**Hand-over note after the visit to a bearing and spindle maker**

They need a floor-standing stylus instrument that measures roughness and contour. Today each part goes over two machines, and the results don't line up. They want both from one trace, on one machine, run by production staff. We see 120 a year across this trade.

**Measuring**
- Trace 90 mm long, in 30 s at most; 35 mm of height in one trace.
- Height resolved to 0.01 µm; straightness within 1 µm over the trace.
- Tip force at most 50 mN for contour, and 4 mN with 5 µm roughness tips.
- Their contour styli have 3 mm shanks and must fit.

**Parts**
- Up to 4 kg, gripped across up to 60 mm.
- Measured surfaces lie 50 to 400 mm above the surface that parts stand on.
- The operator must turn a part all round, tilt it 15° each way and shift it 5 mm each way to find its crest.

**Place**
- Inspection room at 20 ± 2 °C, beside the grinding shop. The floor trembles, people lean on the desk, and drinks get spilt.
- 230 V only; no compressed air.
- Floor space 1,050 x 850 mm; the screen may overhang. With anything drawn out for use, 1,600 mm wide. Height 2,000 mm, for the door. Mass 300 kg, for their lift.
- Computer, printer and keyboard belong on the same footprint.

**Handling**
- Staff will run the tip into parts. A knocked stylus must go back on without tools. Coming down, the head may press on a hand or a part with 100 N at most.

**Cost**
- Factory cost 15,000 euros at most.

**Our means**
- Machining, grinding, lapping, sheet metal, welding, finishing and electronics in house; regular suppliers for castings, forgings, stone, mouldings, printed parts, extrusions, stampings, springs, gears, optics and drives.

**Design reasoning**

### What must stay still, and what may move

A straightness of 1 µm over 90 mm decides the layout. Either the part moves under the tip, or the tip moves over the part. A moving part brings up to 4 kg on about 11 kg of fixtures, near 150 N, and the load changes with every job. A moving sensor with its slider weighs about 1.5 kg, always the same. So the part stands still and the sensor is drawn along.

The guide is a 30 mm square rail with 232 mm free between its end blocks. With 15 N in the middle and ends free to turn, it sags 15 x 232³ / (48 x 210,000 x 67,500) = 0.28 µm. Under 150 N it would sag 2.8 µm. A 20 mm rail would sag 1.4 µm even under the sensor.

### A straight line without air

Air bearings are out, as the room has no air. Recirculating balls would put their own ripple into a roughness trace. I take five PTFE pads on a rail of O1 tool steel, hardened, ground and lapped on its top and rear faces. Three pads bear on the top and two on the rear, so the slider is located without being forced. Four sprung plungers press it home with about 15 N each. Friction is about (60 + 60 + 15) x 0.1 = 14 N.

A ball screw of 2 mm lead pulls the slider, through a 5:1 gearbox. At 4 mm/s the motor turns 10 times a second, and 90 mm takes 23 s. A slim steel link passes the thrust and yields sideways, so the screw's wobble doesn't steer the slider.

### One sensor for a scratch and a shoulder

An inductive probe for roughness plus a second contour sensor would bring back the two results that the customer dislikes, and cost more. One pivoted arm with an optical grating does both. The tip lies 257 mm from the pivot and the scale 70 mm. One count is 20 µm / 16,384 x 257 / 70 = 0.0045 µm at the tip. A swing of 4.5° each way gives 257 x sin 4.5° = 20 mm up and 20 mm down.

The arm is milled aluminium and the rods are carbon fibre tube. A brass weight slides on the tail to set the tip force. A keel under the arm brings its centre of mass level with the pivot, so the force stays even over the swing. A gear motor with a crank lifts the tip. An aluminium vane between two magnets and a steel yoke slows its fall to an estimated 50 mm/s, still to be tested.

### Expecting collisions

The rod holder sits with three balls in three hardened vees, drawn in by two magnets 0.5 mm apart. A knock throws it off, and it snaps back by hand, one way up only.

The head comes down on a Tr12x2 screw. A nut fixed to the saddle could push with the drive's rated 600 N. So the saddle only rests on the nut: if the head lands, the nut drops away and opens a switch, and what presses is the head's own weight, 90 N. The lead angle is atan(2 / (π x 11)) = 3.3°, below the 6° or so of friction on oiled bronze, so the screw holds without a brake.

Along the trace, the link drives through a spring compressed by 7 mm, which stays solid to about 30 N, twice the friction. Beyond that it gives, and a switch stops the motors.

### Stone for the column and the base

Surfaces from 50 to 400 mm call for at least 350 mm of column travel. With 450 mm the tip would reach 489 mm above the stone. But the vise's bed lies at 171 mm, and the longer contour stylus hangs 9 mm lower, so a surface 400 mm up a part in the vise needs 171 + 400 + 9 - 489 = 91 mm more. I give it 550. Base and column are granite, so they expand alike. A welded steel column needs stress relief and follows the room's temperature more. A solid steel one of the same 120 x 85 x 850 mm would add 43 kg and bring the machine to 317 kg. The base is 730 x 480 x 100 mm, about 100 kg; at 150 mm thick it would add 50 kg and also break the limit.

The column stands still during a trace. So the cost aim decides here: bought size 15 rails guide the saddle, and only the traverse gets a lapped guide.

### Finding the crest

From below: a cross table on crossed rollers with 6 mm each way, a turntable with a fine screw, a tilting cradle and a vise that opens 68 mm. The tilt axis lies 5 mm above the jaws, so a surface near the jaws' top hardly shifts as it tilts. A worm of 196:1 moves it 1.8° a turn and holds it. The tables are anodised aluminium. The vise body and jaw are case-hardened steel, ground.

### A desk that doesn't touch the measurement

The stone passes through the worktop with 2 mm of air all round and stands on four rubber pads. Foam tape in the gap is meant to stop spills. The frame is 40 x 40 x 3 tube. Stone, column and fixtures weigh about 159 kg; with 500 N of leaning that is 2,060 N. If all of it stood on one long rail at one cross rail, 160 mm from the leg's axis, the stress would be 2,060 x 160 x 630 / 790 / 4,860 = 54 MPa, against a yield of 235 MPa for S235.

The printer rides in a drawer on the right, since a fixed shelf would take floor space all day. The computer and the electrics stand behind a door on the left.

### Making 120 a year

No piece gets a hard tool. Skins are laser-cut, bent and welded; the frame is sawn tube; the precise pieces are milled or turned, then ground where they must be. The fluted drive cover is vacuum-cast polyurethane. Its length scatters, so its lower screw holes are slots. The sensor covers and the column cap are printed nylon.

Bought are motors, screws, rails, bearings, gratings, switches, micrometers, diamond styli, computer, printer and screen.

### Order of assembly

Weld and coat the cabinet, pass the electrics in by the door opening, and set the pads. Build the column, bolt it to the base and lower both. Stand the bench-tested drive unit on its jack screws, level its rail to the stone and tighten it. Hang the sensor, close the covers, then stack the fixtures and fit drawer, screen and controls.

### Check against the brief

- Both from one trace: missed at steep steps. Roughness needs a diamond, and the longer one leaves 4.5 mm under its tube; deeper steps take a second trace with a contour rod. A longer diamond within 4 mN must be worked out before release.
- Trace: met, 100 mm between switches; 90 mm in 23 s.
- Height in one trace: met, 40 mm with the standard rod. At a steep shoulder its stylus leaves only 29 mm under the rod, so one rod in the rack carries a contour stylus 9 mm longer, which leaves 38 mm; its extra 0.9 g adds 9 mN of tip force.
- Resolution: met, 0.0045 µm.
- Straightness: to be tested; the rail's own sag takes 0.28 µm, and its bow from the aluminium back plate at 18 to 22 °C has to be worked out.
- Tip force: to be tested; estimated at 33 mN for contour, 42 mN with the longer stylus, and under 3 mN with diamonds.
- 3 mm shanks: met, by the 3 mm hole in the rod's nose.
- Surface heights: met, the tip reaches 39 to 589 mm above the stone, and up to 580 mm with the longer stylus; a surface 400 mm above the vise's bed lies at 171 + 400 = 571 mm.
- Parts: met, 68 mm opening, 20° and 6 mm each way, endless turn; every part stays in the vise. A 4 kg part leaning 15°, its middle 200 mm up, tips over the jaws' top edge, 25 mm up, with 39 x 0.175 x sin 15° = 1.8 N m; the jaws hold 1,500 x 0.0125 = 19 N m. As the tilt axis lies 30 mm above the vise's bed, 15° swings a surface 400 mm up by (400 - 30) x sin 15° = 96 mm, and the table slides after it along the guide bar. Its ears start 99 mm from the column's flange and 119 mm from the stone's edge, so 3 mm and 23 mm are left.
- Shaking floor, leaning and spills: to be tested, once the pads' stiffness is chosen against the floor's frequencies.
- 230 V, no air: met, one 230 V inlet feeds all but the cordless keyboard and mouse.
- Floor space: met, 941 x 734 mm over latch, drive cover and breaker, 773 mm deep with the screen's pole; computer, printer and keyboard are within it, and only the screen and its arm overhang. Drawer out: met, 1,407 of 1,600 mm.
- Height: met, 1,840 of 2,000 mm. Mass: met, 274 of 300 kg.
- Rod refitted without tools: met.
- Head coming down: to be tested; the head weighs about 90 N, a thin margin, and the switch must stop the screw within the nut's 3 mm of drop. Landing at 10 mm/s adds a shock; if the sum passes 100 N, the head must be lightened or slowed.
- Cost: not costed; suppliers' prices must be set against the 15,000 euros. One sensor, bought column rails and no hard tools serve it.

Weak spots: a push straight along the rod doesn't release the magnet and relies on the spring link; whether rod and pivot bear its 30 N is still to be calculated. Going up, the head isn't limited to its weight. This one can't stay, as a hand above it could be crushed, so safety on the way up is missed: the nut must lift the saddle through a preloaded spring that gives and opens a switch, its force worked out so that the head presses no harder than coming down. The spring's seat by the nut and the switch's place have to be worked out too. The model that follows still lacks this spring, which holds up its release. Paper and rod rack must come off before the drawer shuts. Large panels have their edges brushed by hand, which costs time. Each contour stylus needs slow wire cutting.

design.py (build123d, millimetres) builds the pieces and their assembly, and ends with product, the parts list, where each made piece names the folder of its shop programs. Its other words: bodies: what moves as one, the first standing still; joins: how the copies of a body hold; joints: a tree, each at 0 in the pose drawn; stops: copies that meet at the end of a range; loops: pins that close a linkage; couples: gears, screws, belts and cables; followers: pushed along until they touch; springs: their two ends; order: each copy with the way it comes from, and how far; show: about six seconds of the product at work; window: a spring in windows of both bodies; slings: cloth or cord fast to two bodies; carries: the load of its use; yearly: how many are made in a year; spec: the ratings, loads, sizes and flows of such a product; drives: what moves each axis; tools: tool points with their payload; unit: two parts of one bought reducer or screw; harnesses: wires and cables with their ends, holds and runs, cut to length. Part 1 of 11:

FILE: design.py
"""Roughness and contour measuring instrument: cabinet, granite, column, drive unit, sensor, fixtures and desk."""

from functools import cache
from math import acos, asin, atan, cos, degrees, pi, radians, sin, tan

from build123d import *


UP, DOWN, LEFT, RIGHT, FRONT, BACK = (0, 0, 1), (0, 0, -1), (-1, 0, 0), (1, 0, 0), (0, -1, 0), (0, 1, 0)
SIDES = (-1, 1)
CUT = Mode.SUBTRACT

# ---------------------------------------------------------------- Standard parts
CAP, BUTTON, SUNK, GRUB, HEX = "ISO4762", "ISO7380", "ISO10642", "ISO4026", "ISO4017"  # set screws go in with thread locker
PITCH = {1.6: 0.35, 2: 0.4, 2.5: 0.45, 3: 0.5, 4: 0.7, 5: 0.8, 6: 1, 8: 1.25, 10: 1.5, 16: 2}
CLEARANCE = {1.6: 1.8, 2: 2.4, 2.5: 2.9, 3: 3.4, 4: 4.5, 5: 5.5, 6: 6.6, 10: 12}
COUNTERBORE = {2: 4.4, 3: 6.5, 4: 8, 5: 10, 6: 11, 10: 26}
CAP_HEAD = {1.6: 3, 2: 3.8, 2.5: 4.5, 3: 5.5, 4: 7, 5: 8.5, 6: 10, 10: 16}
BUTTON_HEAD = {3: 5.7, 4: 7.6, 5: 9.5, 6: 10.5}
HEX_HEAD = {4: (7, 2.8)}  # across flats, height
SHOULDER_SCREW = {5: (4, 7, 8, 4), 6: (5, 9.5, 10, 4.5)}  # for this shoulder: thread, its length, head, its height
HEX_KEY = {1.6: 1.5, 2: 1.5, 2.5: 2, 3: 2.5, 4: 3, 5: 4, 6: 5, 10: 8}
THIN_NUT = {4: (7, 2.2), 16: (24, 8)}  # across flats, height
LOCK_NUT = {"608": (14, 17, 6.5, 1), "626": (12, 14.5, 5, 0.75)}  # for this bearing: across flats, outside, height, pitch
RIVET_NUT = (7, 10, 1, 12)  # M5: shank, flange, its height, length under it
CLINCH_NUT = {3: (4.2, 6.3, 1.5), 4: (5.4, 7.9, 2)}  # shank, body, height
STONE_INSERT = {3: (6, 10), 4: (8, 12), 5: (10, 16), 6: (15, 18), 10: (20, 30), 16: (24, 40)}  # outside, length
BEARING = {"608": (8, 12.5, 22, 7), "626": (6, 10.2, 19, 6), "684": (4, 5.6, 9, 4), "6805": (25, 28.8, 37, 7)}  # bore, inner ring, outside, width
TIGHT = 0.03  # interference of a press fit
SNUG = 0.005  # interference of a ball bearing on its journal, k5; twice that in an aluminium seat, M7
BEARING_PLAY, RACE_DEPTH = 0.02, 0.4  # between the rings of a ball bearing, and its inner ring's groove
ROOT_R = 0.5  # inside corners of hardened pieces
MAGNET_D, MAGNET_H = 8, 3
FELT_T, FELT_SET, FELT_LIP, FELT_SLEEVE = 3, 2.5, 0.6, {3: (3.2, 5), 4: (4.2, 6)}  # as cut; as clamped on its sleeves; pressed on what it wipes
TICK_W, TICK_DEPTH = 0.25, 0.15
BUFFER_D, BUFFER_H, BUFFER_STUD = 10, 8, 6
SWITCH_L, SWITCH_W, SWITCH_H, SWITCH_HOLE = 28, 12, 8, 9  # flat proximity switch
HEAT_INSERT = {3: (4, 5), 4: (5, 8)}  # hole, length
STUD_L, STUD_FLANGE, STUD_FLANGE_D, RING_T = 12, 1.6, 10, 0.8  # earth stud M4; a ring terminal lies between its flange and its nut


def both(half, middle=0):
    return (middle - half, middle + half)


def seat(point, up=UP):
    """A place whose z axis points along up."""
    return Plane(point, x_dir=BACK if up in (LEFT, RIGHT) else RIGHT, z_dir=up).location


class Screws:
    """Like screws whose heads bear at the points and look along up. grip is the length that they clamp. Sets of one name are numbered on."""

    sets = []

    def __init__(self, name, kind, d, length, grip, up, points):
        self.name, self.kind, self.d, self.length, self.grip, self.up, self.points = name, kind, d, length, grip, up, points
        self.seats = [seat(point, up) for point in points]
        self.mouths = [place * Pos(0, 0, -grip) for place in self.seats]
        before = sum(len(other.points) for other in Screws.sets if other.name == name)
        self.copies = [f"{name}-{before + k + 1}" for k in range(len(points))]
        Screws.sets.append(self)

    def on(self, module):
        return [module * place * make_screw(self.kind, self.d, self.length) for place in self.seats]


# ---------------------------------------------------------------- Cabinet: origin on the floor
CABINET = Location()
SHEET, PLATE = 1.5, 2
SHEET_BREAK = 0.25  # panels that are too large to tumble have their cut edges brushed on both faces before folding and coating
CAB_X, CAB_FRONT, CAB_BACK = 458, -420, 305
SKIRT_Z, WORKTOP_Z, WORKTOP_R = 88, 762, 70
SKIN_X, SKIN_BACK, SKIN_TOP = CAB_X - SHEET, CAB_BACK - SHEET, WORKTOP_Z - PLATE
POST_Y, RECESS_X, RECESS_Y = -292, 335, -259
KNEE_Z, KNEE_R, FLARE, HEADER_FROM = 615, 140, 50, 66  # the posts flare forward; the header starts this far up the slope
SLOPE = Plane((0, POST_Y, KNEE_Z), x_dir=LEFT, z_dir=(0, cos(radians(FLARE)), sin(radians(FLARE))))

TUBE, TUBE_WALL = 40, 3  # frame
LEG_X, LEG_YS = 395, (RECESS_Y + SHEET + TUBE / 2, SKIN_BACK - TUBE / 2)
FRAME_Y = sum(LEG_YS) / 2
FRAME_BOTTOM, FRAME_TOP, FOOT_PLATE_T = 108, 735, 16
FRAME_Z = (FRAME_BOTTOM + FRAME_TOP) / 2
RAIL_ZS = (FRAME_BOTTOM + TUBE / 2, FRAME_TOP - TUBE / 2)
FLOOR_Z = FRAME_BOTTOM + TUBE
BEARER_X = 235
CROSS_RAILS = [(x, z) for z in RAIL_ZS for x in both(LEG_X)] + [(x, RAIL_ZS[1]) for x in both(BEARER_X)]
LEGS = [(x, y) for y in LEG_YS for x in both(LEG_X)]
WORKTOP_BEARERS = [Pos(x, y, (FRAME_TOP + SKIN_TOP) / 2) * Rot(0, 0, turn) for x, y, turn in ((0, LEG_YS[0], 0), (-LEG_X, FRAME_Y, 90), (LEG_X, FRAME_Y, 90))]
FOOT_AHEAD, FOOT_D, FOOT_H, FOOT_THREAD, FOOT_SOLE_H, FOOT_CONE_Z = 6, 80, 130, 16, 9, 25
PAD_D, PAD_H = 40, 15  # rubber under the stone
PADS = [(x, y) for x in both(BEARER_X) for y in (-110, 250)]

DOOR_Y, DOOR_Z, DOOR_W, DOOR_H, DOOR_DEPTH, DOOR_GAP = 14, 398, 504, 548, 20, 2
DOOR = Pos(-CAB_X, DOOR_Y, DOOR_Z)
HINGE_INSET, LUG_H, DOOR_WASHER_T, HINGE_PLAYS = 11, 10, 1.6, (0, 1)  # concealed pins; the door stands on the lower lug
HINGE_X, HINGE_Y = -CAB_X + HINGE_INSET, DOOR_Y + DOOR_W / 2 - HINGE_INSET
LUG_ZS = [DOOR_Z + side * (DOOR_H / 2 + DOOR_WASHER_T + play + LUG_H / 2) for side, play in zip(SIDES, HINGE_PLAYS)]
DOOR_PIVOTS = [seat((HINGE_X, HINGE_Y, DOOR_Z + side * DOOR_H / 2), (0, 0, side)) for side in SIDES]
DOOR_PIN_D, DOOR_PIN_L = 6, 5  # shoulder screws, which a key undoes with the door open
DOOR_SWING = 2 * degrees(atan((HINGE_INSET + DOOR_GAP) / HINGE_INSET))
LATCH_Y, LATCH_Z, LATCH_DROP, LATCH_HOLE = -186, 466, 28, (22, 82)  # the cut-out's middle lies LATCH_DROP under the spindle
LATCH = Pos(-CAB_X, LATCH_Y, LATCH_Z)
CAM_T, CAM_PLAY, CAM_SQUARE = 3, 0.6, 7  # CAM_PLAY: behind the welded door stop
CAM_XS = both(CAM_T / 2, DOOR_DEPTH + SHEET + CAM_PLAY + CAM_T / 2)
CAM_SCREWS = Screws("Latch cam screw", BUTTON, 4, 8, 0, RIGHT, [(CAM_XS[1], 0, 0)])

HATCH_X, HATCH_ZS, HATCH_LAP = 290, (230, 660), 20  # rear opening
VENT_PITCH, VENT_COUNT, VENT_ZS = 16, 25, (300, 590)
HATCH_SCREWS = Screws("Rear cover screw", BUTTON, 4, 8, 2 * SHEET, BACK,
                      [(x, CAB_BACK + SHEET, z) for x in both(HATCH_X + HATCH_LAP / 2) for z in (250, 445, 640)])
INLET_AT, INLET_HOLE = (300, CAB_BACK, 180), (48, 28)
BREAKER_AT, BREAKER_HOLE, BREAKER_TAB_PITCH = (215, CAB_BACK, 180), (45, 22), 9  # beside the inlet, reset from outside
BOOT_XS, BOOT_WALL, BOOT_STRETCH = (-62, -15), 2.5, 0.9
REAR_GROMMET_AT, GROMMET_HOLE = (-345, CAB_BACK, 500), 32

# Drawer, drawn out: origin in the middle of its front's outer face
DRAWER_TRAVEL, DRAWER_Y, DRAWER_Z = 484, 43, 612
DRAWER = Pos(CAB_X + DRAWER_TRAVEL, DRAWER_Y, DRAWER_Z)
DRAWER_W, DRAWER_H, DRAWER_DEPTH = 372, 190, 18
TRAY_L, TRAY_Y, TRAY_FLOOR, TRAY_LOW, TRAY_HIGH = 484, 161, -77, -28, 28
DRAWER_RETURN, TRAY_LIP, STIFFENER_Y, STIFFENER_W = 7, 10, 136, 22
PUNCH_ROOM = 27  # the upright returns end short of the corners
PULL_Z, PULL_HOLE, PULL_DEPTH, PULL_BOSS_Y, PULL_BOSS_D, PULL_BOSS_L = 60, (88, 32), 22, 53, 8, 16
PULL_SCREWS = Screws("Pull screw", BUTTON, 4, 12, 3.5, LEFT, [(-PULL_BOSS_L - 3.5, y, 0) for y in both(PULL_BOSS_Y)])
SLIDE_Z, SLIDE_T, SLIDE_H, SLIDE_WALL = -53, 12.7, 45, 1.2
RUNNER_XS = (-717, -25)
CHANNEL_XS = (RUNNER_XS[0] - DRAWER_TRAVEL - 2, -503)
CHANNEL_X, CHANNEL_HOLES = sum(CHANNEL_XS) / 2, (-300, 0, 300)
RUNNER_HOLES, RUNNER_WINDOWS = (-378, -257, -62), (-310, -220, -130)
SLIDES = [DRAWER * Pos(0, side * TRAY_Y, SLIDE_Z) * Rot(90 - 90 * side, 0, 0) for side in SIDES]
CARRIERS = [DRAWER * Pos(CHANNEL_X, side * (TRAY_Y + SLIDE_T), SLIDE_Z) * Rot(0, 0, 90 - 90 * side) for side in SIDES]
BAG_AT = (-222, -113, TRAY_FLOOR + SHEET)
CHANNEL_SCREWS = [Screws("Slide screw", BUTTON, 4, 6, SLIDE_WALL + PLATE, up, [(CHANNEL_X + x, side * (TRAY_Y + SLIDE_T - SLIDE_WALL), SLIDE_Z) for x in CHANNEL_HOLES])
                  for side, up in zip(SIDES, (BACK, FRONT))]
RUNNER_SCREWS = [Screws("Slide screw", BUTTON, 4, 6, SLIDE_WALL + SHEET, up, [(x, side * (TRAY_Y + SLIDE_WALL), SLIDE_Z) for x in RUNNER_HOLES])
                 for side, up in zip(SIDES, (FRONT, BACK))]
FRONT_SCREWS = Screws("Drawer front screw", BUTTON, 4, 8, 2 * SHEET, LEFT, [(-DRAWER_DEPTH - SHEET, y, z) for y in both(STIFFENER_Y) for z in (-50, 14)])

# Printer, on the tray: origin in the middle of its top's front edge
PRINTER_W, PRINTER_D, PRINTER_TOP = 425, 217, 646
PRINTER_H = PRINTER_TOP - DRAWER_Z - TRAY_FLOOR - SHEET
PRINTER = Pos(708, -24, PRINTER_TOP)
SUPPORT_AT, SUPPORT_LEAN, SUPPORT_W = (5, 198, 2), 32, 246
SUPPORT = Pos(SUPPORT_AT) * Rot(-SUPPORT_LEAN, 0, 0)
RACK_XS, RACK_T = (-16, 46), 3
RACK_STEP = (23.5, 13)
RACK_NOTCHES = [(-17 + RACK_STEP[0] * k, 18 + RACK_STEP[1] * k) for k in range(8)]
RACK_BARS = ((-10, 6), (165, 122))

# Mounting plate behind the recess panel: origin in the middle of its free face
PANEL_W, PANEL_H, PANEL_Z = 820, 350, 345
PANEL = Pos(0, LEG_YS[0] + TUBE / 2 + RIVET_NUT[2] + PLATE, PANEL_Z)
PANEL_HOLE_ZS = both(140)
PANEL_SCREWS = Screws("Mounting plate screw", BUTTON, 5, 16, PLATE, BACK, [(x, 0, z) for x in both(LEG_X) for z in PANEL_HOLE_ZS])
DIN_X, DIN_Z, DIN_L = 230, 35, 260
DIN_SCREWS = Screws("Rail and duct screw", BUTTON, 4, 6, 1 + PLATE, BACK, [(x, 1, DIN_Z) for x in both(122, DIN_X)])
SUPPLY_X, CONTACTOR_X, END_STOP_XS = 226, 146, (119, 194, 273, 306)
TERMINAL_PITCH, CLAMP_YS = 6.2, (16, 28)
EARTH_TERMINAL_XS, MAINS_TERMINAL_XS = both(1.5 * TERMINAL_PITCH, 289.5), both(TERMINAL_PITCH / 2, 289.5)
TERMINAL_XS = (*MAINS_TERMINAL_XS, *(186.5 - TERMINAL_PITCH * k for k in range(3)))  # L, N, +24 V, 0 V, 0 V
# Width, height, shoulder, depth, and where the clamps lie across the width
SUPPLY, CONTACTOR = (40, 125, 100, 113, (-9, -3, 3, 9)), (45, 58, 45, 57, (-17, -8.5, 0, 8.5, 17))
TERMINAL, END_STOP = (6, 64, 36, 47, (0,)), (8, 44, 24, 32, ())
CLAMP_DEPTH = 10  # a wire goes in this far behind the shoulder
DRIVER_XS, DRIVER_Z, DRIVER_HOLE, DRIVER_DEPTH = (-50, 30), 35, 56, 76
DRIVER_SOCKETS = {"power": (-38, 11, 2, 5.08), "motor": (-12, 26, 5, 5.08), "step": (28, 17, 4, 3.81)}  # height, length, pins, pitch
DRIVER_SCREWS = Screws("Unit screw", BUTTON, 4, 8, 3 + PLATE, BACK, [(x, 3, z) for x in DRIVER_XS for z in both(DRIVER_HOLE, DRIVER_Z)])
BOARD_T, BOARD_X, BOARD_Z, BOARD_SIZE, SPACER_H = 1.6, -220, 35, (160, 110), 10
BOARD_CORNER, BOARD_HOLE_D, BOARD_HOLES = 2, 3.2, [(x, y) for x in (-75, 0, 75) for y in both(50)]
BOARD_SCREWS = Screws("Board screw", BUTTON, 3, 6, BOARD_T, BACK, [(BOARD_X + x, SPACER_H + BOARD_T, BOARD_Z + y) for x, y in BOARD_HOLES])
DUCT_W, DUCT_PITCH = 40, 20
DUCTS = {"Lower": (80, -85, 560), "Upper": (240, 152, 260)}  # x, z, length
DUCT_SCREWS = Screws("Rail and duct screw", BUTTON, 4, 6, SHEET + PLATE, BACK, [(u, SHEET, z) for x, z, length in DUCTS.values() for u in (x, *both(length / 2 - 20, x))])
OUTLET_X, OUTLET_Z, OUTLET_SIZE, OUTLET_XS = 170, -145, (220, 40, 44), (-67.5, -22.5, 22.5, 67.5)
OUTLET_SCREWS = Screws("Unit screw", BUTTON, 4, 8, 2 * PLATE, BACK, [(x, PLATE, OUTLET_Z) for x in both(OUTLET_SIZE[0] / 2 + 8, OUTLET_X)])
MAINS_COVER_XS, MAINS_COVER_ZS, MAINS_COVER_DEPTH, MAINS_COVER_FOOT = (98, 372), (-72, 176), 122, 17
MAINS_VENTS = [(160 + 10 * k, z) for k in range(16) for z in (-42, 140)]
MAINS_STUDS, MAINS_STUD_L = [seat((x + 10 * side, 0, z), BACK) for x, side in zip(MAINS_COVER_XS, SIDES) for z in (5, 115)], 12
PANEL_NUTS = [(screws.d, seat((x, -PLATE, z), FRONT))
              for screws in (DIN_SCREWS, DRIVER_SCREWS, DUCT_SCREWS, OUTLET_SCREWS, BOARD_SCREWS) for x, _, z in screws.points]
PANEL_NUT_SEATS = {thread: [place for d, place in PANEL_NUTS if d == thread] for thread in CLINCH_NUT}
COMPUTER, COMPUTER_HALF = Pos(-200, 120, FLOOR_Z + PLATE), 145
C13_SOCKET, C7_SOCKET, HDMI_SOCKET, USB_A_SOCKET, USB_B_SOCKET = (26, 18, 18), (18, 12, 15), (15, 6, 10), (13, 6, 13), (9, 8.5, 10)  # width, height, depth
SOCKET_GAP = 1.2  # round the insert that carries the contacts
COMPUTER_SOCKETS = {"mains": (-40, 50, C13_SOCKET), "video": (40, 150, HDMI_SOCKET), "board": (-45, 215, USB_A_SOCKET), "printer": (40, 215, USB_A_SOCKET)}  # y, z
PRINTER_SOCKETS = {"mains": (84, -28, C7_SOCKET), "data": (134, -28, USB_B_SOCKET)}  # y, z on its inner end
PRINTER_SOCKET_X = 8 - PRINTER_W / 2
FAN_AT, FAN_SIZE, FAN_T, FAN_BORE, FAN_HOLE, FAN_STUD_L = (-270, -100), 120, 25, 114, 52.5, 35  # blows in from under the floor, and out at the rear cover
FILTER_HALF, FILTER_T, FILTER_PLAY, FILTER_GRIP, FILTER_FOOT = 64, 12, 0.5, (3, 30), 18  # a cassette under the fan, drawn out toward the door
INTAKE, FILTER_ROOM = Pos(*FAN_AT, FLOOR_Z + PLATE), (FILTER_HALF + FILTER_PLAY, FILTER_T + FILTER_PLAY)
FAN, FAN_HOLES = INTAKE * Pos(0, 0, FILTER_ROOM[1] + SHEET), [(x, y) for x in both(FAN_HOLE) for y in both(FAN_HOLE)]
FAN_TAB_Y, FAN_TAB_PITCH, GRILLE_SLOT, GRILLE_WEB, GRILLE_RINGS = -38, 8, 5, 2, 5
INTAKE_SCREWS = Screws("Filter housing screw", BUTTON, 4, 8, SHEET + PLATE, UP, [(x, y, SHEET) for x in both(45) for y in both(FILTER_ROOM[0] + 11)])
RISER_W, RISER_H, RISER_L, RISER_SLOPE = 30, 110, 150, 25  # leads the control cable from the plate up to the worktop
RISER = Pos(275, LEG_YS[0] + TUBE / 2, FRAME_TOP - 10 - RISER_H)  # origin at its knee
# Earth studs: on the floor pan for the inlet, the terminals and the door; on the mounting plate; on the door; on the floor pan and the rear cover
EARTH_STUDS = [Pos(x, y, FLOOR_Z + PLATE) for x, y in ((350, 235), (378, -20), (-372, 215))] + [
    PANEL * seat((380, 0, -30), BACK), seat((-SKIN_X, HINGE_Y - 60, 280), RIGHT), Pos(140, 240, FLOOR_Z + PLATE), seat((230, CAB_BACK, 290), FRONT)]

# ---------------------------------------------------------------- Column: origin on the granite, in the middle of the shroud's front
GRANITE_TOP, COLUMN_X, COLUMN_Y = 850, 257, 113
COLUMN = Pos(COLUMN_X, COLUMN_Y, GRANITE_TOP)
SHROUD_X, SHROUD_D, SHROUD_R, SHROUD_TOP = 87, 156, 15, 956
SHROUD_PLAN = [(-SHROUD_X, 0, SHROUD_R), (SHROUD_X, 0, SHROUD_R), (SHROUD_X, SHROUD_D, SHROUD_R), (-SHROUD_X, SHROUD_D, SHROUD_R)]
CAP_ROWS, CAP_WALL, CAP_SPIGOT = ((0, 0), (10, 2.5), (20, 8), (28, 15), (34, 23)), 3, 16  # height, inset
FLANGE_H, FLANGE_GROOVE, FLANGE_EDGE = 16, 4, 6
FLANGE_PLAN = [(-108, -20, 30), (0, -48, 280), (108, -20, 30), (108, 166, 14), (-108, 166, 14)]
SHROUD_ZS = (FLANGE_H - FLANGE_GROOVE, SHROUD_TOP)
STRIP_X, STRIP_HEAD_X, SLOT_TOP = 30, 43, 897
STRIP_BAR_X, STRIP_BAR_T, STRIP_BAR_ZS = 22, 3, (70, 845)  # welded behind the strip
CORE_X, CORE_YS, CORE_H = 60, (52, 137), 850
CORE_BOLTS_AT = [(x, y) for x in both(35) for y in (76, 116)]
CORE_DOWEL_D, CORE_DOWEL_HOLE, CORE_DOWEL_L, CORE_DOWELS = 8, 8.1, 30, [Pos(0, y) for y in (68, 121)]  # square the column to the base
COLUMN_STROKE, Z_OVERRUN, FLAG_HALF = (-178, 372), 1, 10  # from switch to switch, and on to the buffers
COLUMN_RANGE = [end + side * Z_OVERRUN for end, side in zip(COLUMN_STROKE, SIDES)]
GUIDE_X, GUIDE_Z, GUIDE_L, GUIDE_H = 36.5, 465, 760, 15  # rail 15
GUIDE_HOLES = [60 * k for k in range(-6, 7)]
BLOCK_TOP, BLOCK_HOLE, BLOCK_SPREAD = 28, 13, 46  # square block 15
SADDLE_Z, SADDLE_X, SADDLE_HALF, SADDLE_YS = 392, 69.5, 77, (8, CORE_YS[0] - BLOCK_TOP)
FIN_T, FIN_ZS, FIN_FRONT, FIN_TOE_L, FIN_TOE_H = 10, (SADDLE_Z - SADDLE_HALF, SADDLE_Z + 57), -5, 12, 7
NIP_XS, NIP_STEP, NIP_RELIEF = (28, 52), 10, 11  # behind the slots, saddle and top plate stay 29 apart: room for a finger
BLOCKS = [(x, z) for x in both(GUIDE_X) for z in both(BLOCK_SPREAD, SADDLE_Z)]
LEAD_Y, LEAD_D, LEAD_PITCH = 37, 12, 2  # Tr12x2
TOP_PLATE_ZS = (CORE_H, CORE_H + 16)
LOWER_BLOCK_TOP = SADDLE_Z + COLUMN_RANGE[0] - SADDLE_HALF - BUFFER_H
LEAD_ZS = (LOWER_BLOCK_TOP - 5, CORE_H + 2)  # shoulder to shoulder
NUT_BLOCK_X, NUT_BLOCK_ZS, LEAD_NUT_D, LEAD_NUT_HOLE = 27, (SADDLE_Z - 4, SADDLE_Z + 14), 18, 14.5
NEMA23, NEMA23_HOLE, NEMA23_SPIGOT, Z_MOTOR_Z = 57, 47.14 / 2, 38.1, 909
Z_COUPLING_Z, Z_COUPLING, BUFFER_Y = 875, (20, 26, 6, 6.35), 16
LEAD_AXIS, LEAD_BEARING_ZS = COLUMN * Pos(0, LEAD_Y, 0), (LEAD_ZS[0] - 7, LEAD_ZS[1], LEAD_ZS[1] + 7)
Z_BUFFERS = [seat((0, BUFFER_Y, LOWER_BLOCK_TOP)), seat((0, BUFFER_Y, CORE_H), DOWN)]
Z_SWITCH_Y, Z_SWITCH_ZS = 68, [SADDLE_Z + end + side * FLAG_HALF for end, side in zip(COLUMN_STROKE, SIDES)]
CABLE_WAY, CABLE_WAY_D, MOTOR_CABLE_X = (-73, 132), 22, 35
WINDOW_Z, WINDOW_H, WINDOW_W = SADDLE_Z + 6, 16, 6.5  # the cables pass through the left fin
LOOP_Y, LOOP_Z = 30, SADDLE_Z - 55  # and hang in a loop beside the core
BRACKET_W, BRACKET_H, BRACKET_HOLE = 12, 48, 14
STRIP_BRACKETS = [(x, SHEET, FLANGE_H) for x in both(22)] + [(x, SHEET, TOP_PLATE_ZS[1]) for x in both(36)]
RAIL_SCREWS = Screws("Rail screw", CAP, 4, 16, 9.7, FRONT, [(x, CORE_YS[0] - 9.7, GUIDE_Z + z) for x in both(GUIDE_X) for z in GUIDE_HOLES])
BLOCK_SCREWS = Screws("Block screw", CAP, 4, 16, 11.5, FRONT,
                      [(u, SADDLE_YS[1] - 11.5, v) for x, z in BLOCKS for u in both(BLOCK_HOLE, x) for v in both(BLOCK_HOLE, z)])
NUT_BLOCK_SCREWS = Screws("Nut block screw", CAP, 5, 20, 10, FRONT, [(x, SADDLE_YS[1] - 10, sum(NUT_BLOCK_ZS) / 2) for x in both(21.5)])
# The saddle only rests on the nut's flange, so it comes down with its own weight at most. If it lands on something, the nut drops away and lets go of a switch
LEAD_FLANGE_T, NUT_DROP, NUT_GUIDE_D = 5, 3, 5
NUT_GUIDES = [seat((x, LEAD_Y, NUT_BLOCK_ZS[0]), DOWN) for x in both(LEAD_NUT_HOLE)]
MICROSWITCH, TRIP_HOLES, TRIP_LUG_XS, TRIP_LUG_END, TRIP_BUTTON_H = (12.8, 5.8, 6.5), [(x, -5) for x in both(3.25)], both(5.08), -10, 1.2
STRIKER_Z, STRIKER_HOLES, NUT_SWITCH_GAP = NUT_BLOCK_ZS[0] - LEAD_FLANGE_T, [(11.5, y) for y in both(7)], 0.4
STRIKER_SCREWS = Screws("Striker screw", BUTTON, 3, 6, SHEET, DOWN, [(x, LEAD_Y + y, STRIKER_Z - SHEET) for x, y in STRIKER_HOLES])
NUT_SWITCH = Pos(GUIDE_X, SADDLE_YS[1] + MICROSWITCH[1] / 2, STRIKER_Z + NUT_SWITCH_GAP) * Rot(0, 180, 0)
NUT_SWITCH_SCREWS = Screws("Microswitch screw", CAP, 2, 10, MICROSWITCH[1], BACK, [tuple((NUT_SWITCH * Pos(x, MICROSWITCH[1] / 2, z)).position) for x, z in TRIP_HOLES])
NUT_WIRE_Z, NUT_WIRE_D = SADDLE_Z + 10, 6.5  # its wires pass through the right fin
LEAD_FLANGE = (38, 22)  # an oiled felt on the nut block wipes and wets the screw
OILER_SCREWS = Screws("Oiler screw", BUTTON, 4, 12, FELT_SET + SHEET, UP, [(x, LEAD_Y, NUT_BLOCK_ZS[1] + FELT_SET + SHEET) for x in both(LEAD_NUT_HOLE)])
LOWER_BLOCK_SCREWS = Screws("Lower block screw", CAP, 5, 50, 38, FRONT, [(x, CORE_YS[0] - 38, LOWER_BLOCK_TOP - 10) for x in both(19)])
TOP_PLATE_SCREWS = Screws("Top plate screw", CAP, 6, 20, 9, UP, [(x, y, CORE_H + 9) for x, y in CORE_BOLTS_AT])
Z_SCREEN_SCREWS = Screws("Column earth screw", BUTTON, 4, 8, RING_T, UP, [(0, 128, TOP_PLATE_ZS[1] + RING_T)])
Z_MOTOR_SCREWS = Screws("Column motor screw", CAP, 4, 55, 48, UP, [(x, y, Z_MOTOR_Z + 5) for x in both(NEMA23_HOLE) for y in both(NEMA23_HOLE, LEAD_Y)])
Z_SWITCH_SCREWS = Screws("Limit switch screw", CAP, 3, 10, 4.5, RIGHT, [(CORE_X + 4.5, Z_SWITCH_Y, v) for z in Z_SWITCH_ZS for v in both(SWITCH_HOLE, z)])
FLAG_SCREWS = Screws("Saddle bracket screw", BUTTON, 3, 8, SHEET, RIGHT, [(SADDLE_X + SHEET, sum(SADDLE_YS) / 2, z) for z in both(5, SADDLE_Z)])
LOOP_SCREWS = Screws("Saddle bracket screw", BUTTON, 3, 8, SHEET, LEFT, [(-SADDLE_X - SHEET, sum(SADDLE_YS) / 2, z) for z in both(5, LOOP_Z)])
CORE_BOLTS = Screws("Column bolt", CAP, 10, 100, 80, DOWN, [(x, y, -80) for x, y in CORE_BOLTS_AT])
CORE_INSERTED = (RAIL_SCREWS, LOWER_BLOCK_SCREWS, TOP_PLATE_SCREWS, Z_SWITCH_SCREWS, CORE_BOLTS)
FLANGE_SCREWS = Screws("Flange screw", CAP, 6, 20, 9, UP, [(x, y, 9) for x in both(73) for y in (20, 98)])
STRIP_SCREWS = Screws("Strip screw", CAP, 3, 8, SHEET, UP, [(x, y + BRACKET_HOLE, z + SHEET) for x, y, z in STRIP_BRACKETS])
SHROUD_SCREWS = Screws("Shroud screw", BUTTON, 4, 10, SHEET, BACK, [(x, SHROUD_D, sum(TOP_PLATE_ZS) / 2) for x in (*both(15), *both(55))])
CAP_SCREWS = Screws("Shroud screw", BUTTON, 4, 10, SHEET, BACK, [(x, SHROUD_D, SHROUD_TOP - CAP_SPIGOT / 2) for x in both(40)])

# ---------------------------------------------------------------- Granite: origin in the middle of its top
GRANITE_W, GRANITE_D, GRANITE_T, GRANITE_Y, GRANITE_GAP, GRANITE_CHAMFER = 730, 480, 100, 50, 2, 1.5
GRANITE = Pos(0, GRANITE_Y, GRANITE_TOP)
COLUMN_ON_GRANITE = Pos(COLUMN_X, COLUMN_Y - GRANITE_Y, 0)
LIFTING_INSERTS = [seat((side * GRANITE_W / 2, y, -46), (side, 0, 0)) for side in SIDES for y in both(160)]
SEAL_T, SEAL_W = 3, 10  # foam tape, squeezed in the gap round the stone
BAR_X, BAR_L, BAR_YS, BAR_H, BAR_ROD_D, BAR_ROD_Z = -89, 426, (77, 101), 15, 6, 10
BAR_HOLE, BAR_SINK = 7.5, 12  # wide, so that the bar is clocked parallel to the traverse
BAR_SCREWS = Screws("Guide bar screw", CAP, 6, 20, 8.5, UP, [(BAR_X + x, BAR_YS[0] + 13, 8.5) for x in (-172, 0, 172)])
STOP_POST_AT, STOP_PIN_AT = (-240, BAR_YS[1] + 9, 0), (-221, BAR_YS[1] + 6, 0)
STOP_POST_H, STOP_CUP_Z, STOP_STUD_L, STOP_RELIEF_D, STOP_RELIEF_L = 30, 25, 10, 4.6, 2
SPARE_INSERTS = [(x, -20, 0) for x in (*both(226, BAR_X), *both(171, BAR_X))]
SLEEVE_AT, SLEEVE_SIZE = (238, 9, 2.5), (3, 5, 24)  # the stylus's guard lies before the column
TOP_INSERTS = ([seat(point) for point in (*SPARE_INSERTS, STOP_POST_AT, STOP_PIN_AT)] + BAR_SCREWS.mouths
               + [COLUMN_ON_GRANITE * mouth for mouth in FLANGE_SCREWS.mouths])

# ---------------------------------------------------------------- Drive unit: origin at the middle of its lower rear edge
DRIVE_X, DRIVE_Z = 266, 1170
DRIVE = Pos(DRIVE_X, COLUMN_Y + FIN_FRONT, DRIVE_Z)
TRAVERSE_STROKE, X_OVERRUN = (-65, 35), 3  # from switch to switch, and on to the buffers
TRAVERSE_RANGE = [end + side * X_OVERRUN for end, side in zip(TRAVERSE_STROKE, SIDES)]
DRIVE_H, DRIVE_FRONT, COVER_WALL = 145, -125, 3
DRIVE_FACE = [(-187, 0, 8), (187, 0, 8), (209, 46, 130), (215, DRIVE_H, 42), (-215, DRIVE_H, 42), (-209, 46, 130)]
DRIVE_CROWN = [(20, -10), (20, DRIVE_H + 10), (-111, DRIVE_H + 10), (DRIVE_FRONT, 122, 70), (DRIVE_FRONT, 26, 80), (-113, -10)]
RIB_PITCH, RIB_W, RIB_DEPTH, RIB_FROM, RIB_L, RIB_BOW = 6.2, 4, 1.4, 144, 100, 200  # the flutes start on an arc of radius RIB_BOW
RIB_ZS = [42 + RIB_PITCH * k for k in range(11)]
SCALE_Z, SCALE_PANEL_T, SCALE_L = 72, 1, 100
SCALE_YS, SCALE_BEVEL = both(SCALE_PANEL_T / 2, DRIVE_FRONT + 1.3), 2
PANE_L, PANE_W, PANE_T = SCALE_L + 14, 10, 2  # shuts the pointer's slot
SCALE_TICKS = [(k - SCALE_L / 2, z, length) for k in range(SCALE_L + 1) for length in [4 if k % 5 else 6 if k % 10 else 9] for z in both(5 + length / 2, SCALE_Z)]
SCALE_PANEL = [(-128, SCALE_Z - 26, 4), (128, SCALE_Z - 26, 4), (135, SCALE_Z, 180), (137, SCALE_Z + 26, 4), (-137, SCALE_Z + 26, 4), (-135, SCALE_Z, 180)]
BACK_PLATE_T = 12
DATUM, DATUM_Y, DATUM_Z, DATUM_SINK_D, PAD_GAP = 30, -62, 45, 8.5, 1.5
KNOCK_GAP = 0.5  # on its sprung sides the slider meets the rail before the leaves are overbent or the read head touches the glass
SLIDER_X, SLIDER_HALF, SLIDER_WALL, SLIDER_FLOOR_T = -12, 55, 26, 7  # SLIDER_WALL: from the rail's axis to the outside
SLIDER_YS, SLIDER_ZS = both(SLIDER_WALL, DATUM_Y), both(SLIDER_WALL, DATUM_Z)
SLIDE_PAD_D, SLIDE_PAD_T, SLIDE_PAD_XS, LEAF_T, LEAF_PRELOAD, LEAF_HOLE = 10, 3, both(45, SLIDER_X), 0.8, 0.6, 16
SLIDE_PADS = ([seat((x, DATUM_Y + dy, DATUM_Z + DATUM / 2)) for x, dy in ((SLIDE_PAD_XS[0], 8), (SLIDE_PAD_XS[1], 8), (SLIDER_X, -8))]
              + [seat((x, DATUM_Y + DATUM / 2, DATUM_Z), BACK) for x in SLIDE_PAD_XS])
PLUNGERS = ([seat((x, DATUM_Y - DATUM / 2, DATUM_Z), FRONT) for x in SLIDE_PAD_XS]
            + [seat((x, DATUM_Y, DATUM_Z - DATUM / 2), DOWN) for x in SLIDE_PAD_XS])
LEAVES = [seat((SLIDER_X, SLIDER_YS[0], DATUM_Z), FRONT), seat((SLIDER_X, DATUM_Y, SLIDER_ZS[0]), DOWN)]
WIPER_PLATE_T, WIPER_HOLES = 1, [(y, 8) for y in both(20.5)]  # felt wipers
WIPERS = [seat((x, DATUM_Y, DATUM_Z), RIGHT) * Rot(0, turn, 0) for x, turn in zip(both(SLIDER_HALF, SLIDER_X), (180, 0))]
END_T, END_FRONT = 14, -84
END_FACES = (SLIDER_X + TRAVERSE_RANGE[0] - SLIDER_HALF - BUFFER_H, SLIDER_X + TRAVERSE_RANGE[1] + SLIDER_HALF + BUFFER_H)
END_XS = (END_FACES[0] - END_T / 2, END_FACES[1] + END_T / 2)
X_BUFFERS = [seat((END_FACES[0], -40, 66), RIGHT), seat((END_FACES[1], -40, 66), LEFT)]
BALL_Z, BALL_D, BALL_LEAD, BALL_NUT_D, BALL_NUT_HOLE = 88, 8, 2, 16, 11.5
BALL_XS = (END_FACES[0], END_FACES[1] + 2)  # shoulder to shoulder
CARRIER_XS, LINK_Z, LINK_T, LINK_WAIST, LINK_HALF, LINK_HEAD = (SLIDER_X + 20, SLIDER_X + 34), 74, 1, 1.2, 9, (5, 12)
# The link drives the slider through a spring in a window: solid up to 30 N either way, then it gives and opens the guard loop
OVERLOAD_X, OVERLOAD_Z, OVERLOAD_STROKE = SLIDER_X - 35, LINK_Z + LINK_T / 2, 3
OVERLOAD_SPRING_D, OVERLOAD_SPRING_WIRE, OVERLOAD_SPRING_L, OVERLOAD_SPRING_FREE = 8, 1, 16, 23
OVERLOAD_WINDOW, OVERLOAD_ROOM = both(OVERLOAD_SPRING_L / 2, OVERLOAD_X), OVERLOAD_SPRING_D / 2 + 0.2
LINK_GUIDE_XS, LINK_GUIDE_YS, LINK_GUIDE_T, LINK_PLAY = both(12, OVERLOAD_X), both(17, DATUM_Y), 7, 0.15
LOBE_X, LOBE_REACH, LOBE_TOP, LOBE_SLOPE = LINK_GUIDE_XS[1] + OVERLOAD_STROKE + LINK_HEAD[0] / 2, 17.5, 1, 30  # in the middle it holds the switch closed
OVERLOAD_SWITCH = seat((LOBE_X, DATUM_Y - LOBE_REACH - NUT_SWITCH_GAP, SLIDER_ZS[1] + MICROSWITCH[1] / 2), BACK)
X_COUPLING_X, X_MOTOR_X, X_BRACKET_T, GEARHEAD_SPIGOT, GEARHEAD_CIRCLE = 110, 140, 10, 22, 28
X_COUPLING = (16, 22, 5, 6)
BEARING_SHIM = (16, 18.8, 0.3)  # between the fixed pair's outer rings: the cap clamps them, and the lock nut preloads the inner rings
BALL_AXIS, BALL_BEARING_XS = DRIVE * seat((0, DATUM_Y, BALL_Z), RIGHT), (BALL_XS[0] - 6, BALL_XS[1], BALL_XS[1] + 6 + BEARING_SHIM[2])
BEARING_CAP_X = BALL_BEARING_XS[2] + BEARING["626"][3]
GEARHEAD_HOLE = GEARHEAD_CIRCLE / 2 * cos(radians(45))
STROKE_X, GRATING_Z, SCALE_BAR_T = SLIDER_X + sum(TRAVERSE_RANGE) / 2, 48, 6
X_SWITCH_Z, DOG_L, DOG_HALF = 66, 15, 3
X_SWITCH_XS = [SLIDER_X + end + side * DOG_HALF for end, side in zip(TRAVERSE_STROKE, SIDES)]
POINTER_X = -SCALE_L / 2 - TRAVERSE_STROKE[0]
LUG_HALF, LUG_XS, LUG_YS, LUG_BOTTOM = 38, (SLIDER_X - 28, SLIDER_X + 34), (-50, -40), -17
FINGER_ROOM, TRAY_LAND, SLOT_TRAY_FRONT, SLOT_TRAY_TOP = 26, 8, -68, 15  # a tray and two bellows shut the hood's underside round the lug
LUG_SLOT_XS, LUG_SLOT_YS = [x + end + side * FINGER_ROOM for x, end, side in zip(LUG_XS, TRAVERSE_RANGE, SIDES)], (LUG_YS[0] - 11, LUG_YS[1] + 1)
SLOT_TRAY_XS = [x + side * TRAY_LAND for x, side in zip(LUG_SLOT_XS, SIDES)]
BELLOWS_W, BELLOWS_H, BELLOWS_FOLDS, BELLOWS_PLY, BELLOWS_END = 28, 10, 14, 0.4, 1
BELLOWS = [seat((x, sum(LUG_SLOT_YS) / 2, COVER_WALL + 0.3 + BELLOWS_H / 2), (side, 0, 0)) for x, side in zip(LUG_XS, SIDES)]
BELLOWS_LS = [abs(end - x) for x, end in zip(LUG_XS, SLOT_TRAY_XS)]
FIN_XS = both(GUIDE_X, COLUMN_X - DRIVE_X)  # with the hood off, a key reaches all four screws, and the jacks level the rail to the granite
DRIVE_SCREWS = Screws("Drive screw", CAP, 5, 16, 6, FRONT, [(x, -6, z) for x in FIN_XS for z in (11, 123)])
JACK_SCREWS = Screws("Jack screw", GRUB, 4, 8, 0, DOWN, [(x, -BACK_PLATE_T / 2 - 1, COVER_WALL - 8) for x in FIN_XS])
X_SCREEN_SCREWS = Screws("Drive earth screw", BUTTON, 3, 8, RING_T, FRONT, [(182, -BACK_PLATE_T - RING_T, 116)])
END_SCREWS = Screws("End block screw", CAP, 5, 16, 6, BACK, [(x, 6 - BACK_PLATE_T, z) for x in END_XS for z in (30, 95)])
DOWEL_D, DOWEL_L, DOWEL_ZS = 4, 20, (43, 82)  # keep the screw's bearings in line
DOWEL_SLOT, DOWEL_SLOT_FLOOR = (5, DOWEL_D + 0.04), -DOWEL_L - 1  # length, width: an end block takes its lower dowel in an upright slot
END_DOWELS = [seat((x, 0, z), FRONT) for x in END_XS for z in DOWEL_ZS]
DATUM_SCREWS = Screws("Datum rail screw", CAP, 4, 35, 25, FRONT, [(x, DATUM_Y + DATUM / 2 - 25, z) for x in END_XS for z in both(7, DATUM_Z)])
FLOOR_SCREWS = Screws("Slider floor screw", CAP, 4, 16, SLIDER_FLOOR_T, DOWN, [(x, y, SLIDER_ZS[0]) for x in both(49, SLIDER_X) for y in both(21, DATUM_Y)])
FRONT_LEAF_SCREWS = Screws("Leaf screw", BUTTON, 3, 6, LEAF_T, FRONT, [(x, SLIDER_YS[0] - LEAF_T, DATUM_Z) for x in both(LEAF_HOLE, SLIDER_X)])
LOWER_LEAF_SCREWS = Screws("Leaf screw", BUTTON, 3, 6, LEAF_T, DOWN, [(x, DATUM_Y, SLIDER_ZS[0] - LEAF_T) for x in both(LEAF_HOLE, SLIDER_X)])

WIPER_SCREWS = [Screws("Wiper screw", BUTTON, 3, 8, FELT_SET + WIPER_PLATE_T, up, [tuple((wiper * Pos(*hole, FELT_SET + WIPER_PLATE_T)).position) for hole in WIPER_HOLES])
                for up, wiper in zip((LEFT, RIGHT), WIPERS)]
BALL_NUT_SCREWS = Screws("Ball nut screw", CAP, 3, 10, 4, RIGHT, [(CARRIER_XS[1] + 4, y, BALL_Z) for y in both(BALL_NUT_HOLE, DATUM_Y)])
CARRIER_SCREWS = Screws("Carrier screw", BUTTON, 3, 6, LINK_T, DOWN, [(sum(CARRIER_XS) / 2, y, LINK_Z) for y in both(11, DATUM_Y)])
LINK_SCREWS = Screws("Link guide screw", CAP, 3, 12, LINK_GUIDE_T, UP, [(x, y, LINK_Z + LINK_GUIDE_T) for x in both(7, OVERLOAD_X) for y in both(13, DATUM_Y)])
OVERLOAD_SCREWS = Screws("Microswitch screw", CAP, 2, 10, MICROSWITCH[1], UP, [tuple((OVERLOAD_SWITCH * Pos(x, -MICROSWITCH[1] / 2, z)).position) for x, z in TRIP_HOLES])
SLOT_TRAY_SCREWS = Screws("Slot tray screw", BUTTON, 3, 8, SHEET, FRONT, [(x, -BACK_PLATE_T - SHEET, 10.5) for x in both(95, sum(SLOT_TRAY_XS) / 2)])
BEARING_CAP_SCREWS = Screws("Bearing cap screw", CAP, 3, 8, PLATE, RIGHT,
                            [(BEARING_CAP_X + PLATE, y, z) for y in both(11, DATUM_Y) for z in both(11, BALL_Z)])
X_MOTOR_SCREWS = Screws("Traverse motor screw", CAP, 3, 16, X_BRACKET_T, LEFT,
                        [(X_MOTOR_X - X_BRACKET_T, y, z) for y in both(GEARHEAD_HOLE, DATUM_Y) for z in both(GEARHEAD_HOLE, BALL_Z)])
X_BRACKET_SCREWS = Screws("Motor bracket screw", CAP, 4, 16, 7, BACK, [(X_MOTOR_X - X_BRACKET_T / 2, 7 - BACK_PLATE_T, z) for z in both(14, BALL_Z)])
SCALE_BAR_SCREWS = Screws("Scale bar screw", CAP, 3, 8, 2.5, FRONT, [(x, -BACK_PLATE_T - 2.5, GRATING_Z) for x in both(73, STROKE_X)])
X_HEAD_HOLE = 13
X_HEAD_SCREWS = Screws("Traverse head screw", CAP, 3, 16, 10.5, BACK, [(x, SLIDER_YS[1] + 10.5, GRATING_Z) for x in both(X_HEAD_HOLE, SLIDER_X)])
X_SWITCH_SCREWS = Screws("Limit switch screw", CAP, 3, 10, 4.5, FRONT,
                         [(u, -BACK_PLATE_T - 4.5, X_SWITCH_Z) for x in X_SWITCH_XS for u in both(SWITCH_HOLE, x)])
POINTER_SCREWS = Screws("Pointer screw", BUTTON, 3, 6, 1, UP, [(x, SLIDER_YS[0] + 4.5, SLIDER_ZS[1] + 1) for x in both(5, POINTER_X)])
COVER_SCREWS = Screws("Drive cover screw", BUTTON, 3, 10, COVER_WALL, DOWN, [(x, -7, 0) for x in (*both(172), *both(152))])
COVER_HOLE = 4  # room for the screws along the cast cover, whose length scatters
HOOD_RIB_W = 8
HOOD_SCREWS = Screws("Hood screw", BUTTON, 3, 16, BACK_PLATE_T, BACK, [(x, 0, 136.5) for x in both(150)])  # into two ribs under the hood's top
DRIVE_BOARD_X, DRIVE_BOARD_Z, DRIVE_BOARD_SIZE, DRIVE_BOARD_HOLES, DRIVE_SPACER_H = 52, 102, (68, 32), ((-3, 11), (29, -11)), 8
DRIVE_BOARD = seat((DRIVE_BOARD_X, -BACK_PLATE_T - DRIVE_SPACER_H, DRIVE_BOARD_Z), FRONT)
DRIVE_SPACERS = [DRIVE_BOARD * Pos(x, y, -DRIVE_SPACER_H) for x, y in DRIVE_BOARD_HOLES]
DRIVE_BOARD_SCREWS = Screws("Board screw", BUTTON, 3, 6, BOARD_T, FRONT, [tuple((DRIVE_BOARD * Pos(x, y, BOARD_T)).position) for x, y in DRIVE_BOARD_HOLES])

# ---------------------------------------------------------------- Sensor: origin on the arm's pivot
PIVOT_X, TRACE_Y, PIVOT_Z = 210, 37, 1100
SENSOR = Pos(PIVOT_X, TRACE_Y, PIVOT_Z)
SENSOR_ON_DRIVE = DRIVE.inverse() * SENSOR
SENSOR_X, SENSOR_HALF, SENSOR_ZS = 60, 28, (-46, 52)
SENSOR_FACE = [(SENSOR_X - 121, SENSOR_ZS[0], 17), (SENSOR_X + 121, SENSOR_ZS[0], 17), (SENSOR_X + 135, SENSOR_ZS[1], 32), (SENSOR_X - 135, SENSOR_ZS[1], 32)]
HANGER_X, HANGER_YS, HANGER_TOP = DRIVE_X + SLIDER_X - PIVOT_X, (11, 21), 69
SPINE_XS, SPINE_Y, SPINE_ZS = (-36, 156), 22, (41, SENSOR_ZS[1] - COVER_WALL)
CHEEK_YS, CHEEK_BOTTOM, PIVOT_D, PIVOT_PLAY, PIVOT_COLLAR_D = (7, 15), -15, 5, 0.01, 8
PIVOT_SPRING_D, PIVOT_SPRING_WIRE, PIVOT_SPRING_L, PIVOT_SPRING_FREE = 8.7, 0.6, 4.5, 8  # preloads both bearings with 3 N, whatever their widths come to
PIVOT_SHOULDER = CHEEK_YS[1] - BEARING["684"][3]
PIVOT_CAP_YS = (-CHEEK_YS[1] - PIVOT_SPRING_L, CHEEK_YS[1])
ARM_RANGE, GUARD_SWING = (-4.9, 6), 5.5  # stop pins and over-range sensor; it measures to 4.5 each way, and the lift's crank can't take it past 5
ARM_XS, ARM_Y, ARM_Z = (-58, 86), 4, 6
PIN_D, STOP_PIN_X = 3, -30
STOP_PIN_ZS = [side * (ARM_Z + PIN_D / 2) / cos(radians(end)) - STOP_PIN_X * tan(radians(end)) for side, end in zip(SIDES, ARM_RANGE)]
FOLLOWER_X, FOLLOWER_Z, LIFT_THROW, LIFT_Y = 80, 20, 7, -9
LIFT_Z, LIFT_DISC_XS, LIFT_WALL_XS, LIFT_DISC_D = FOLLOWER_Z + PIN_D, (89, 95), (97, 100), 20
LIFT_RAISED, LIFT_PIN_L, LIFT_HUB_D, FOLLOWER_L, STOP_PIN_L = 90, 18, 14, 24, 20  # the crank turns all round; it rests on its dead centres
LIFT_AXIS = SENSOR * seat((LIFT_WALL_XS[1], LIFT_Y, LIFT_Z), RIGHT)
PIVOT_ENDS = [SENSOR * seat((0, side * CHEEK_YS[1], 0), (0, side, 0)) for side in SIDES]
TAIL_D, TAIL_L, TAIL_FROM, WEIGHT_X, WEIGHT_D, WEIGHT_L = 4, 80, 76, 142, 12, 10.5  # as set, the standard rod presses with 33 mN, a diamond with under 3 mN
WEIGHT_SLOT = (24, 4)  # in the covers' underside: a key slackens and slides the weight
ARC_GRATING_X, ARC_GRATING_HALF, HEAD_WALL_Y = 70, 13, 17  # level with the pivot, which is the centre of the scale's arc
HORN_X, HORN_TOP, KEEL_BOTTOM = 75, 25, -28  # the keel brings the arm's centre of mass level with the pivot, so the tip force is the same all over the swing
HOLDER_X, HOLDER_L, HOLDER_Y, HOLDER_Z, COLLAR_L = ARM_XS[0] - 0.5, 43, 6, 11.5, 6
SEAT_BALL_D, SEAT_BALLS, VEE_TURNS = 3, ((0, 8.5), (-3.5, -8.5), (3.5, -8.5)), (0, 120, 240)  # the balls are sunk to their middles
VEE_DEPTH, VEE_REACH = SEAT_BALL_D / 2 / sin(radians(45)) - (ARM_XS[0] - HOLDER_X), (-1, 6)  # from the ball, inward and outward
SEAT_PLATE_XS = (ARM_XS[0], ARM_XS[0] + MAGNET_H)  # both magnets lie flush and 0.5 apart, so only the balls bear
VEES = [Pos(ARM_XS[0], y, z) * Rot(turn, 0, 0) * Plane((0, 0, 0), x_dir=UP, z_dir=RIGHT).location for (y, z), turn in zip(SEAT_BALLS, VEE_TURNS)]
FUNNEL_L, FUNNEL_PLAYS, FUNNEL_WALL, HOLDER_KEY, HOLDER_KEY_L = 5.5, (0.3, 2), 1, 4, 6  # the holder's upper corners are cut, so it enters one way up only
ROD_D, ROD_BORE, NOSE_L, SPIGOT_L = 8, 6, 8, 8
ROD_L, SHORT_ROD_L, LONG_ROD_L = 144, 110, 225  # tubes; the standard rod is 152 to its nose's end; the long one's nose is aluminium, to balance it alike
STYLUS_D, STYLUS_DROP, TIP_X, TIP_R = 3, 33, -1.4, 0.025
TIP_FLANKS = {"y": (TIP_X, -1, 12), "x": (0, -20, 20)}  # seen along each axis: where the tip lies, and the lean of its two flanks
ROD_X = HOLDER_X - HOLDER_L - COLLAR_L
TIP = (ROD_X - ROD_L - NOSE_L / 2 + TIP_X, 0, -STYLUS_DROP)
HANGER_SCREWS = Screws("Hanger screw", CAP, 4, 16, 6, FRONT, [(x, HANGER_YS[1] - 6, 59) for x in both(11.5, HANGER_X)])
SPINE_SCREWS = Screws("Spine screw", CAP, 3, 20, 14, UP, [(x, sum(HANGER_YS) / 2, SPINE_ZS[1] + 14) for x in both(28, HANGER_X)])
SENSOR_COVER_SCREWS = Screws("Sensor cover screw", BUTTON, 3, 8, COVER_WALL, UP,
                             [(SENSOR_X + side * half, y, SENSOR_ZS[1]) for side in SIDES for half, y in zip((64, 90), both(sum(CHEEK_YS) / 2))])
PIVOT_CAP_HOLE = 8.5
PIVOT_CAP_SCREWS = [Screws("Pivot screw", CAP, 2.5, 8, PLATE, up, [(x, y + up[1] * PLATE, 0) for x in both(PIVOT_CAP_HOLE)])
                    for up, y in zip((FRONT, BACK), PIVOT_CAP_YS)]
Z1_HEAD_HOLE, LIFT_MOTOR_HOLE = 8, 4.5
Z1_HEAD_SCREWS = Screws("Arm head screw", BUTTON, 3, 10, 5, BACK, [(ARC_GRATING_X, SPINE_Y, z) for z in both(Z1_HEAD_HOLE)])
ARM_SCREWS = Screws("Arm screw", GRUB, 3, 3, 0, DOWN, [(0, 0, -PIVOT_D / 2 - 3)])
LIFT_MOTOR_SCREWS = Screws("Lift motor screw", CAP, 1.6, 5, 3, LEFT, [(LIFT_WALL_XS[0], y, LIFT_Z) for y in both(LIFT_MOTOR_HOLE, LIFT_Y)])
LIFT_FOOT_L, LIFT_FOOT_T, LIFT_GEAR_L, LIFT_MOTOR_L = 16, 5, 12, 27
LIFT_BRACKET_SCREWS = Screws("Sensor bracket screw", CAP, 3, 8, 4, UP, [(LIFT_WALL_XS[0] + 11, y, SPINE_ZS[0] + 4) for y in both(5.5, LIFT_Y)])
HOME_LEAN = 25  # the sensor sees the disc's rim this far behind its top
HOME_AT = (LIFT_WALL_XS[0], LIFT_Y + round(LIFT_DISC_D / 2 * sin(radians(HOME_LEAN)), 1), 37)
HOME_SCREWS = Screws("Home sensor screw", CAP, 2, 10, 7, LEFT, [(HOME_AT[0] - 7, HOME_AT[1] - 5, HOME_AT[2])])
DISC_SCREWS = Screws("Lift disc screw", GRUB, 3, 6, 0, BACK, [(sum(LIFT_DISC_XS) / 2, LIFT_Y + 7, LIFT_Z)])
WEIGHT_SCREWS = Screws("Weight screw", GRUB, 3, 4, 0, DOWN, [(WEIGHT_X, 0, -TAIL_D / 2 - 4)])
# Eddy-current damper: a vane on the arm's tail swings between two magnets and a steel yoke, and holds a free fall to about 50 mm/s at the tip
DAMPER_X, DAMPER_MAGNET, DAMPER_GAP, YOKE_HALF, YOKE_LEG = 110, (20, 5, 10), 0.75, 12, 4
VANE_SLEEVE, VANE_ROOT, VANE_XS, VANE_ZS = (2.7, 5, 6), (78.7, 12), both(13, DAMPER_X), (-22, 23)
VANE_YS = (ARM_Y + VANE_SLEEVE[2], ARM_Y + VANE_SLEEVE[2] + SHEET)
YOKE_YS, YOKE_ROOF, YOKE_ENDS = (VANE_YS[0] - DAMPER_GAP, VANE_YS[1] + DAMPER_GAP + DAMPER_MAGNET[1]), 36, (-13, -41)  # inside; its front and rear leg end here
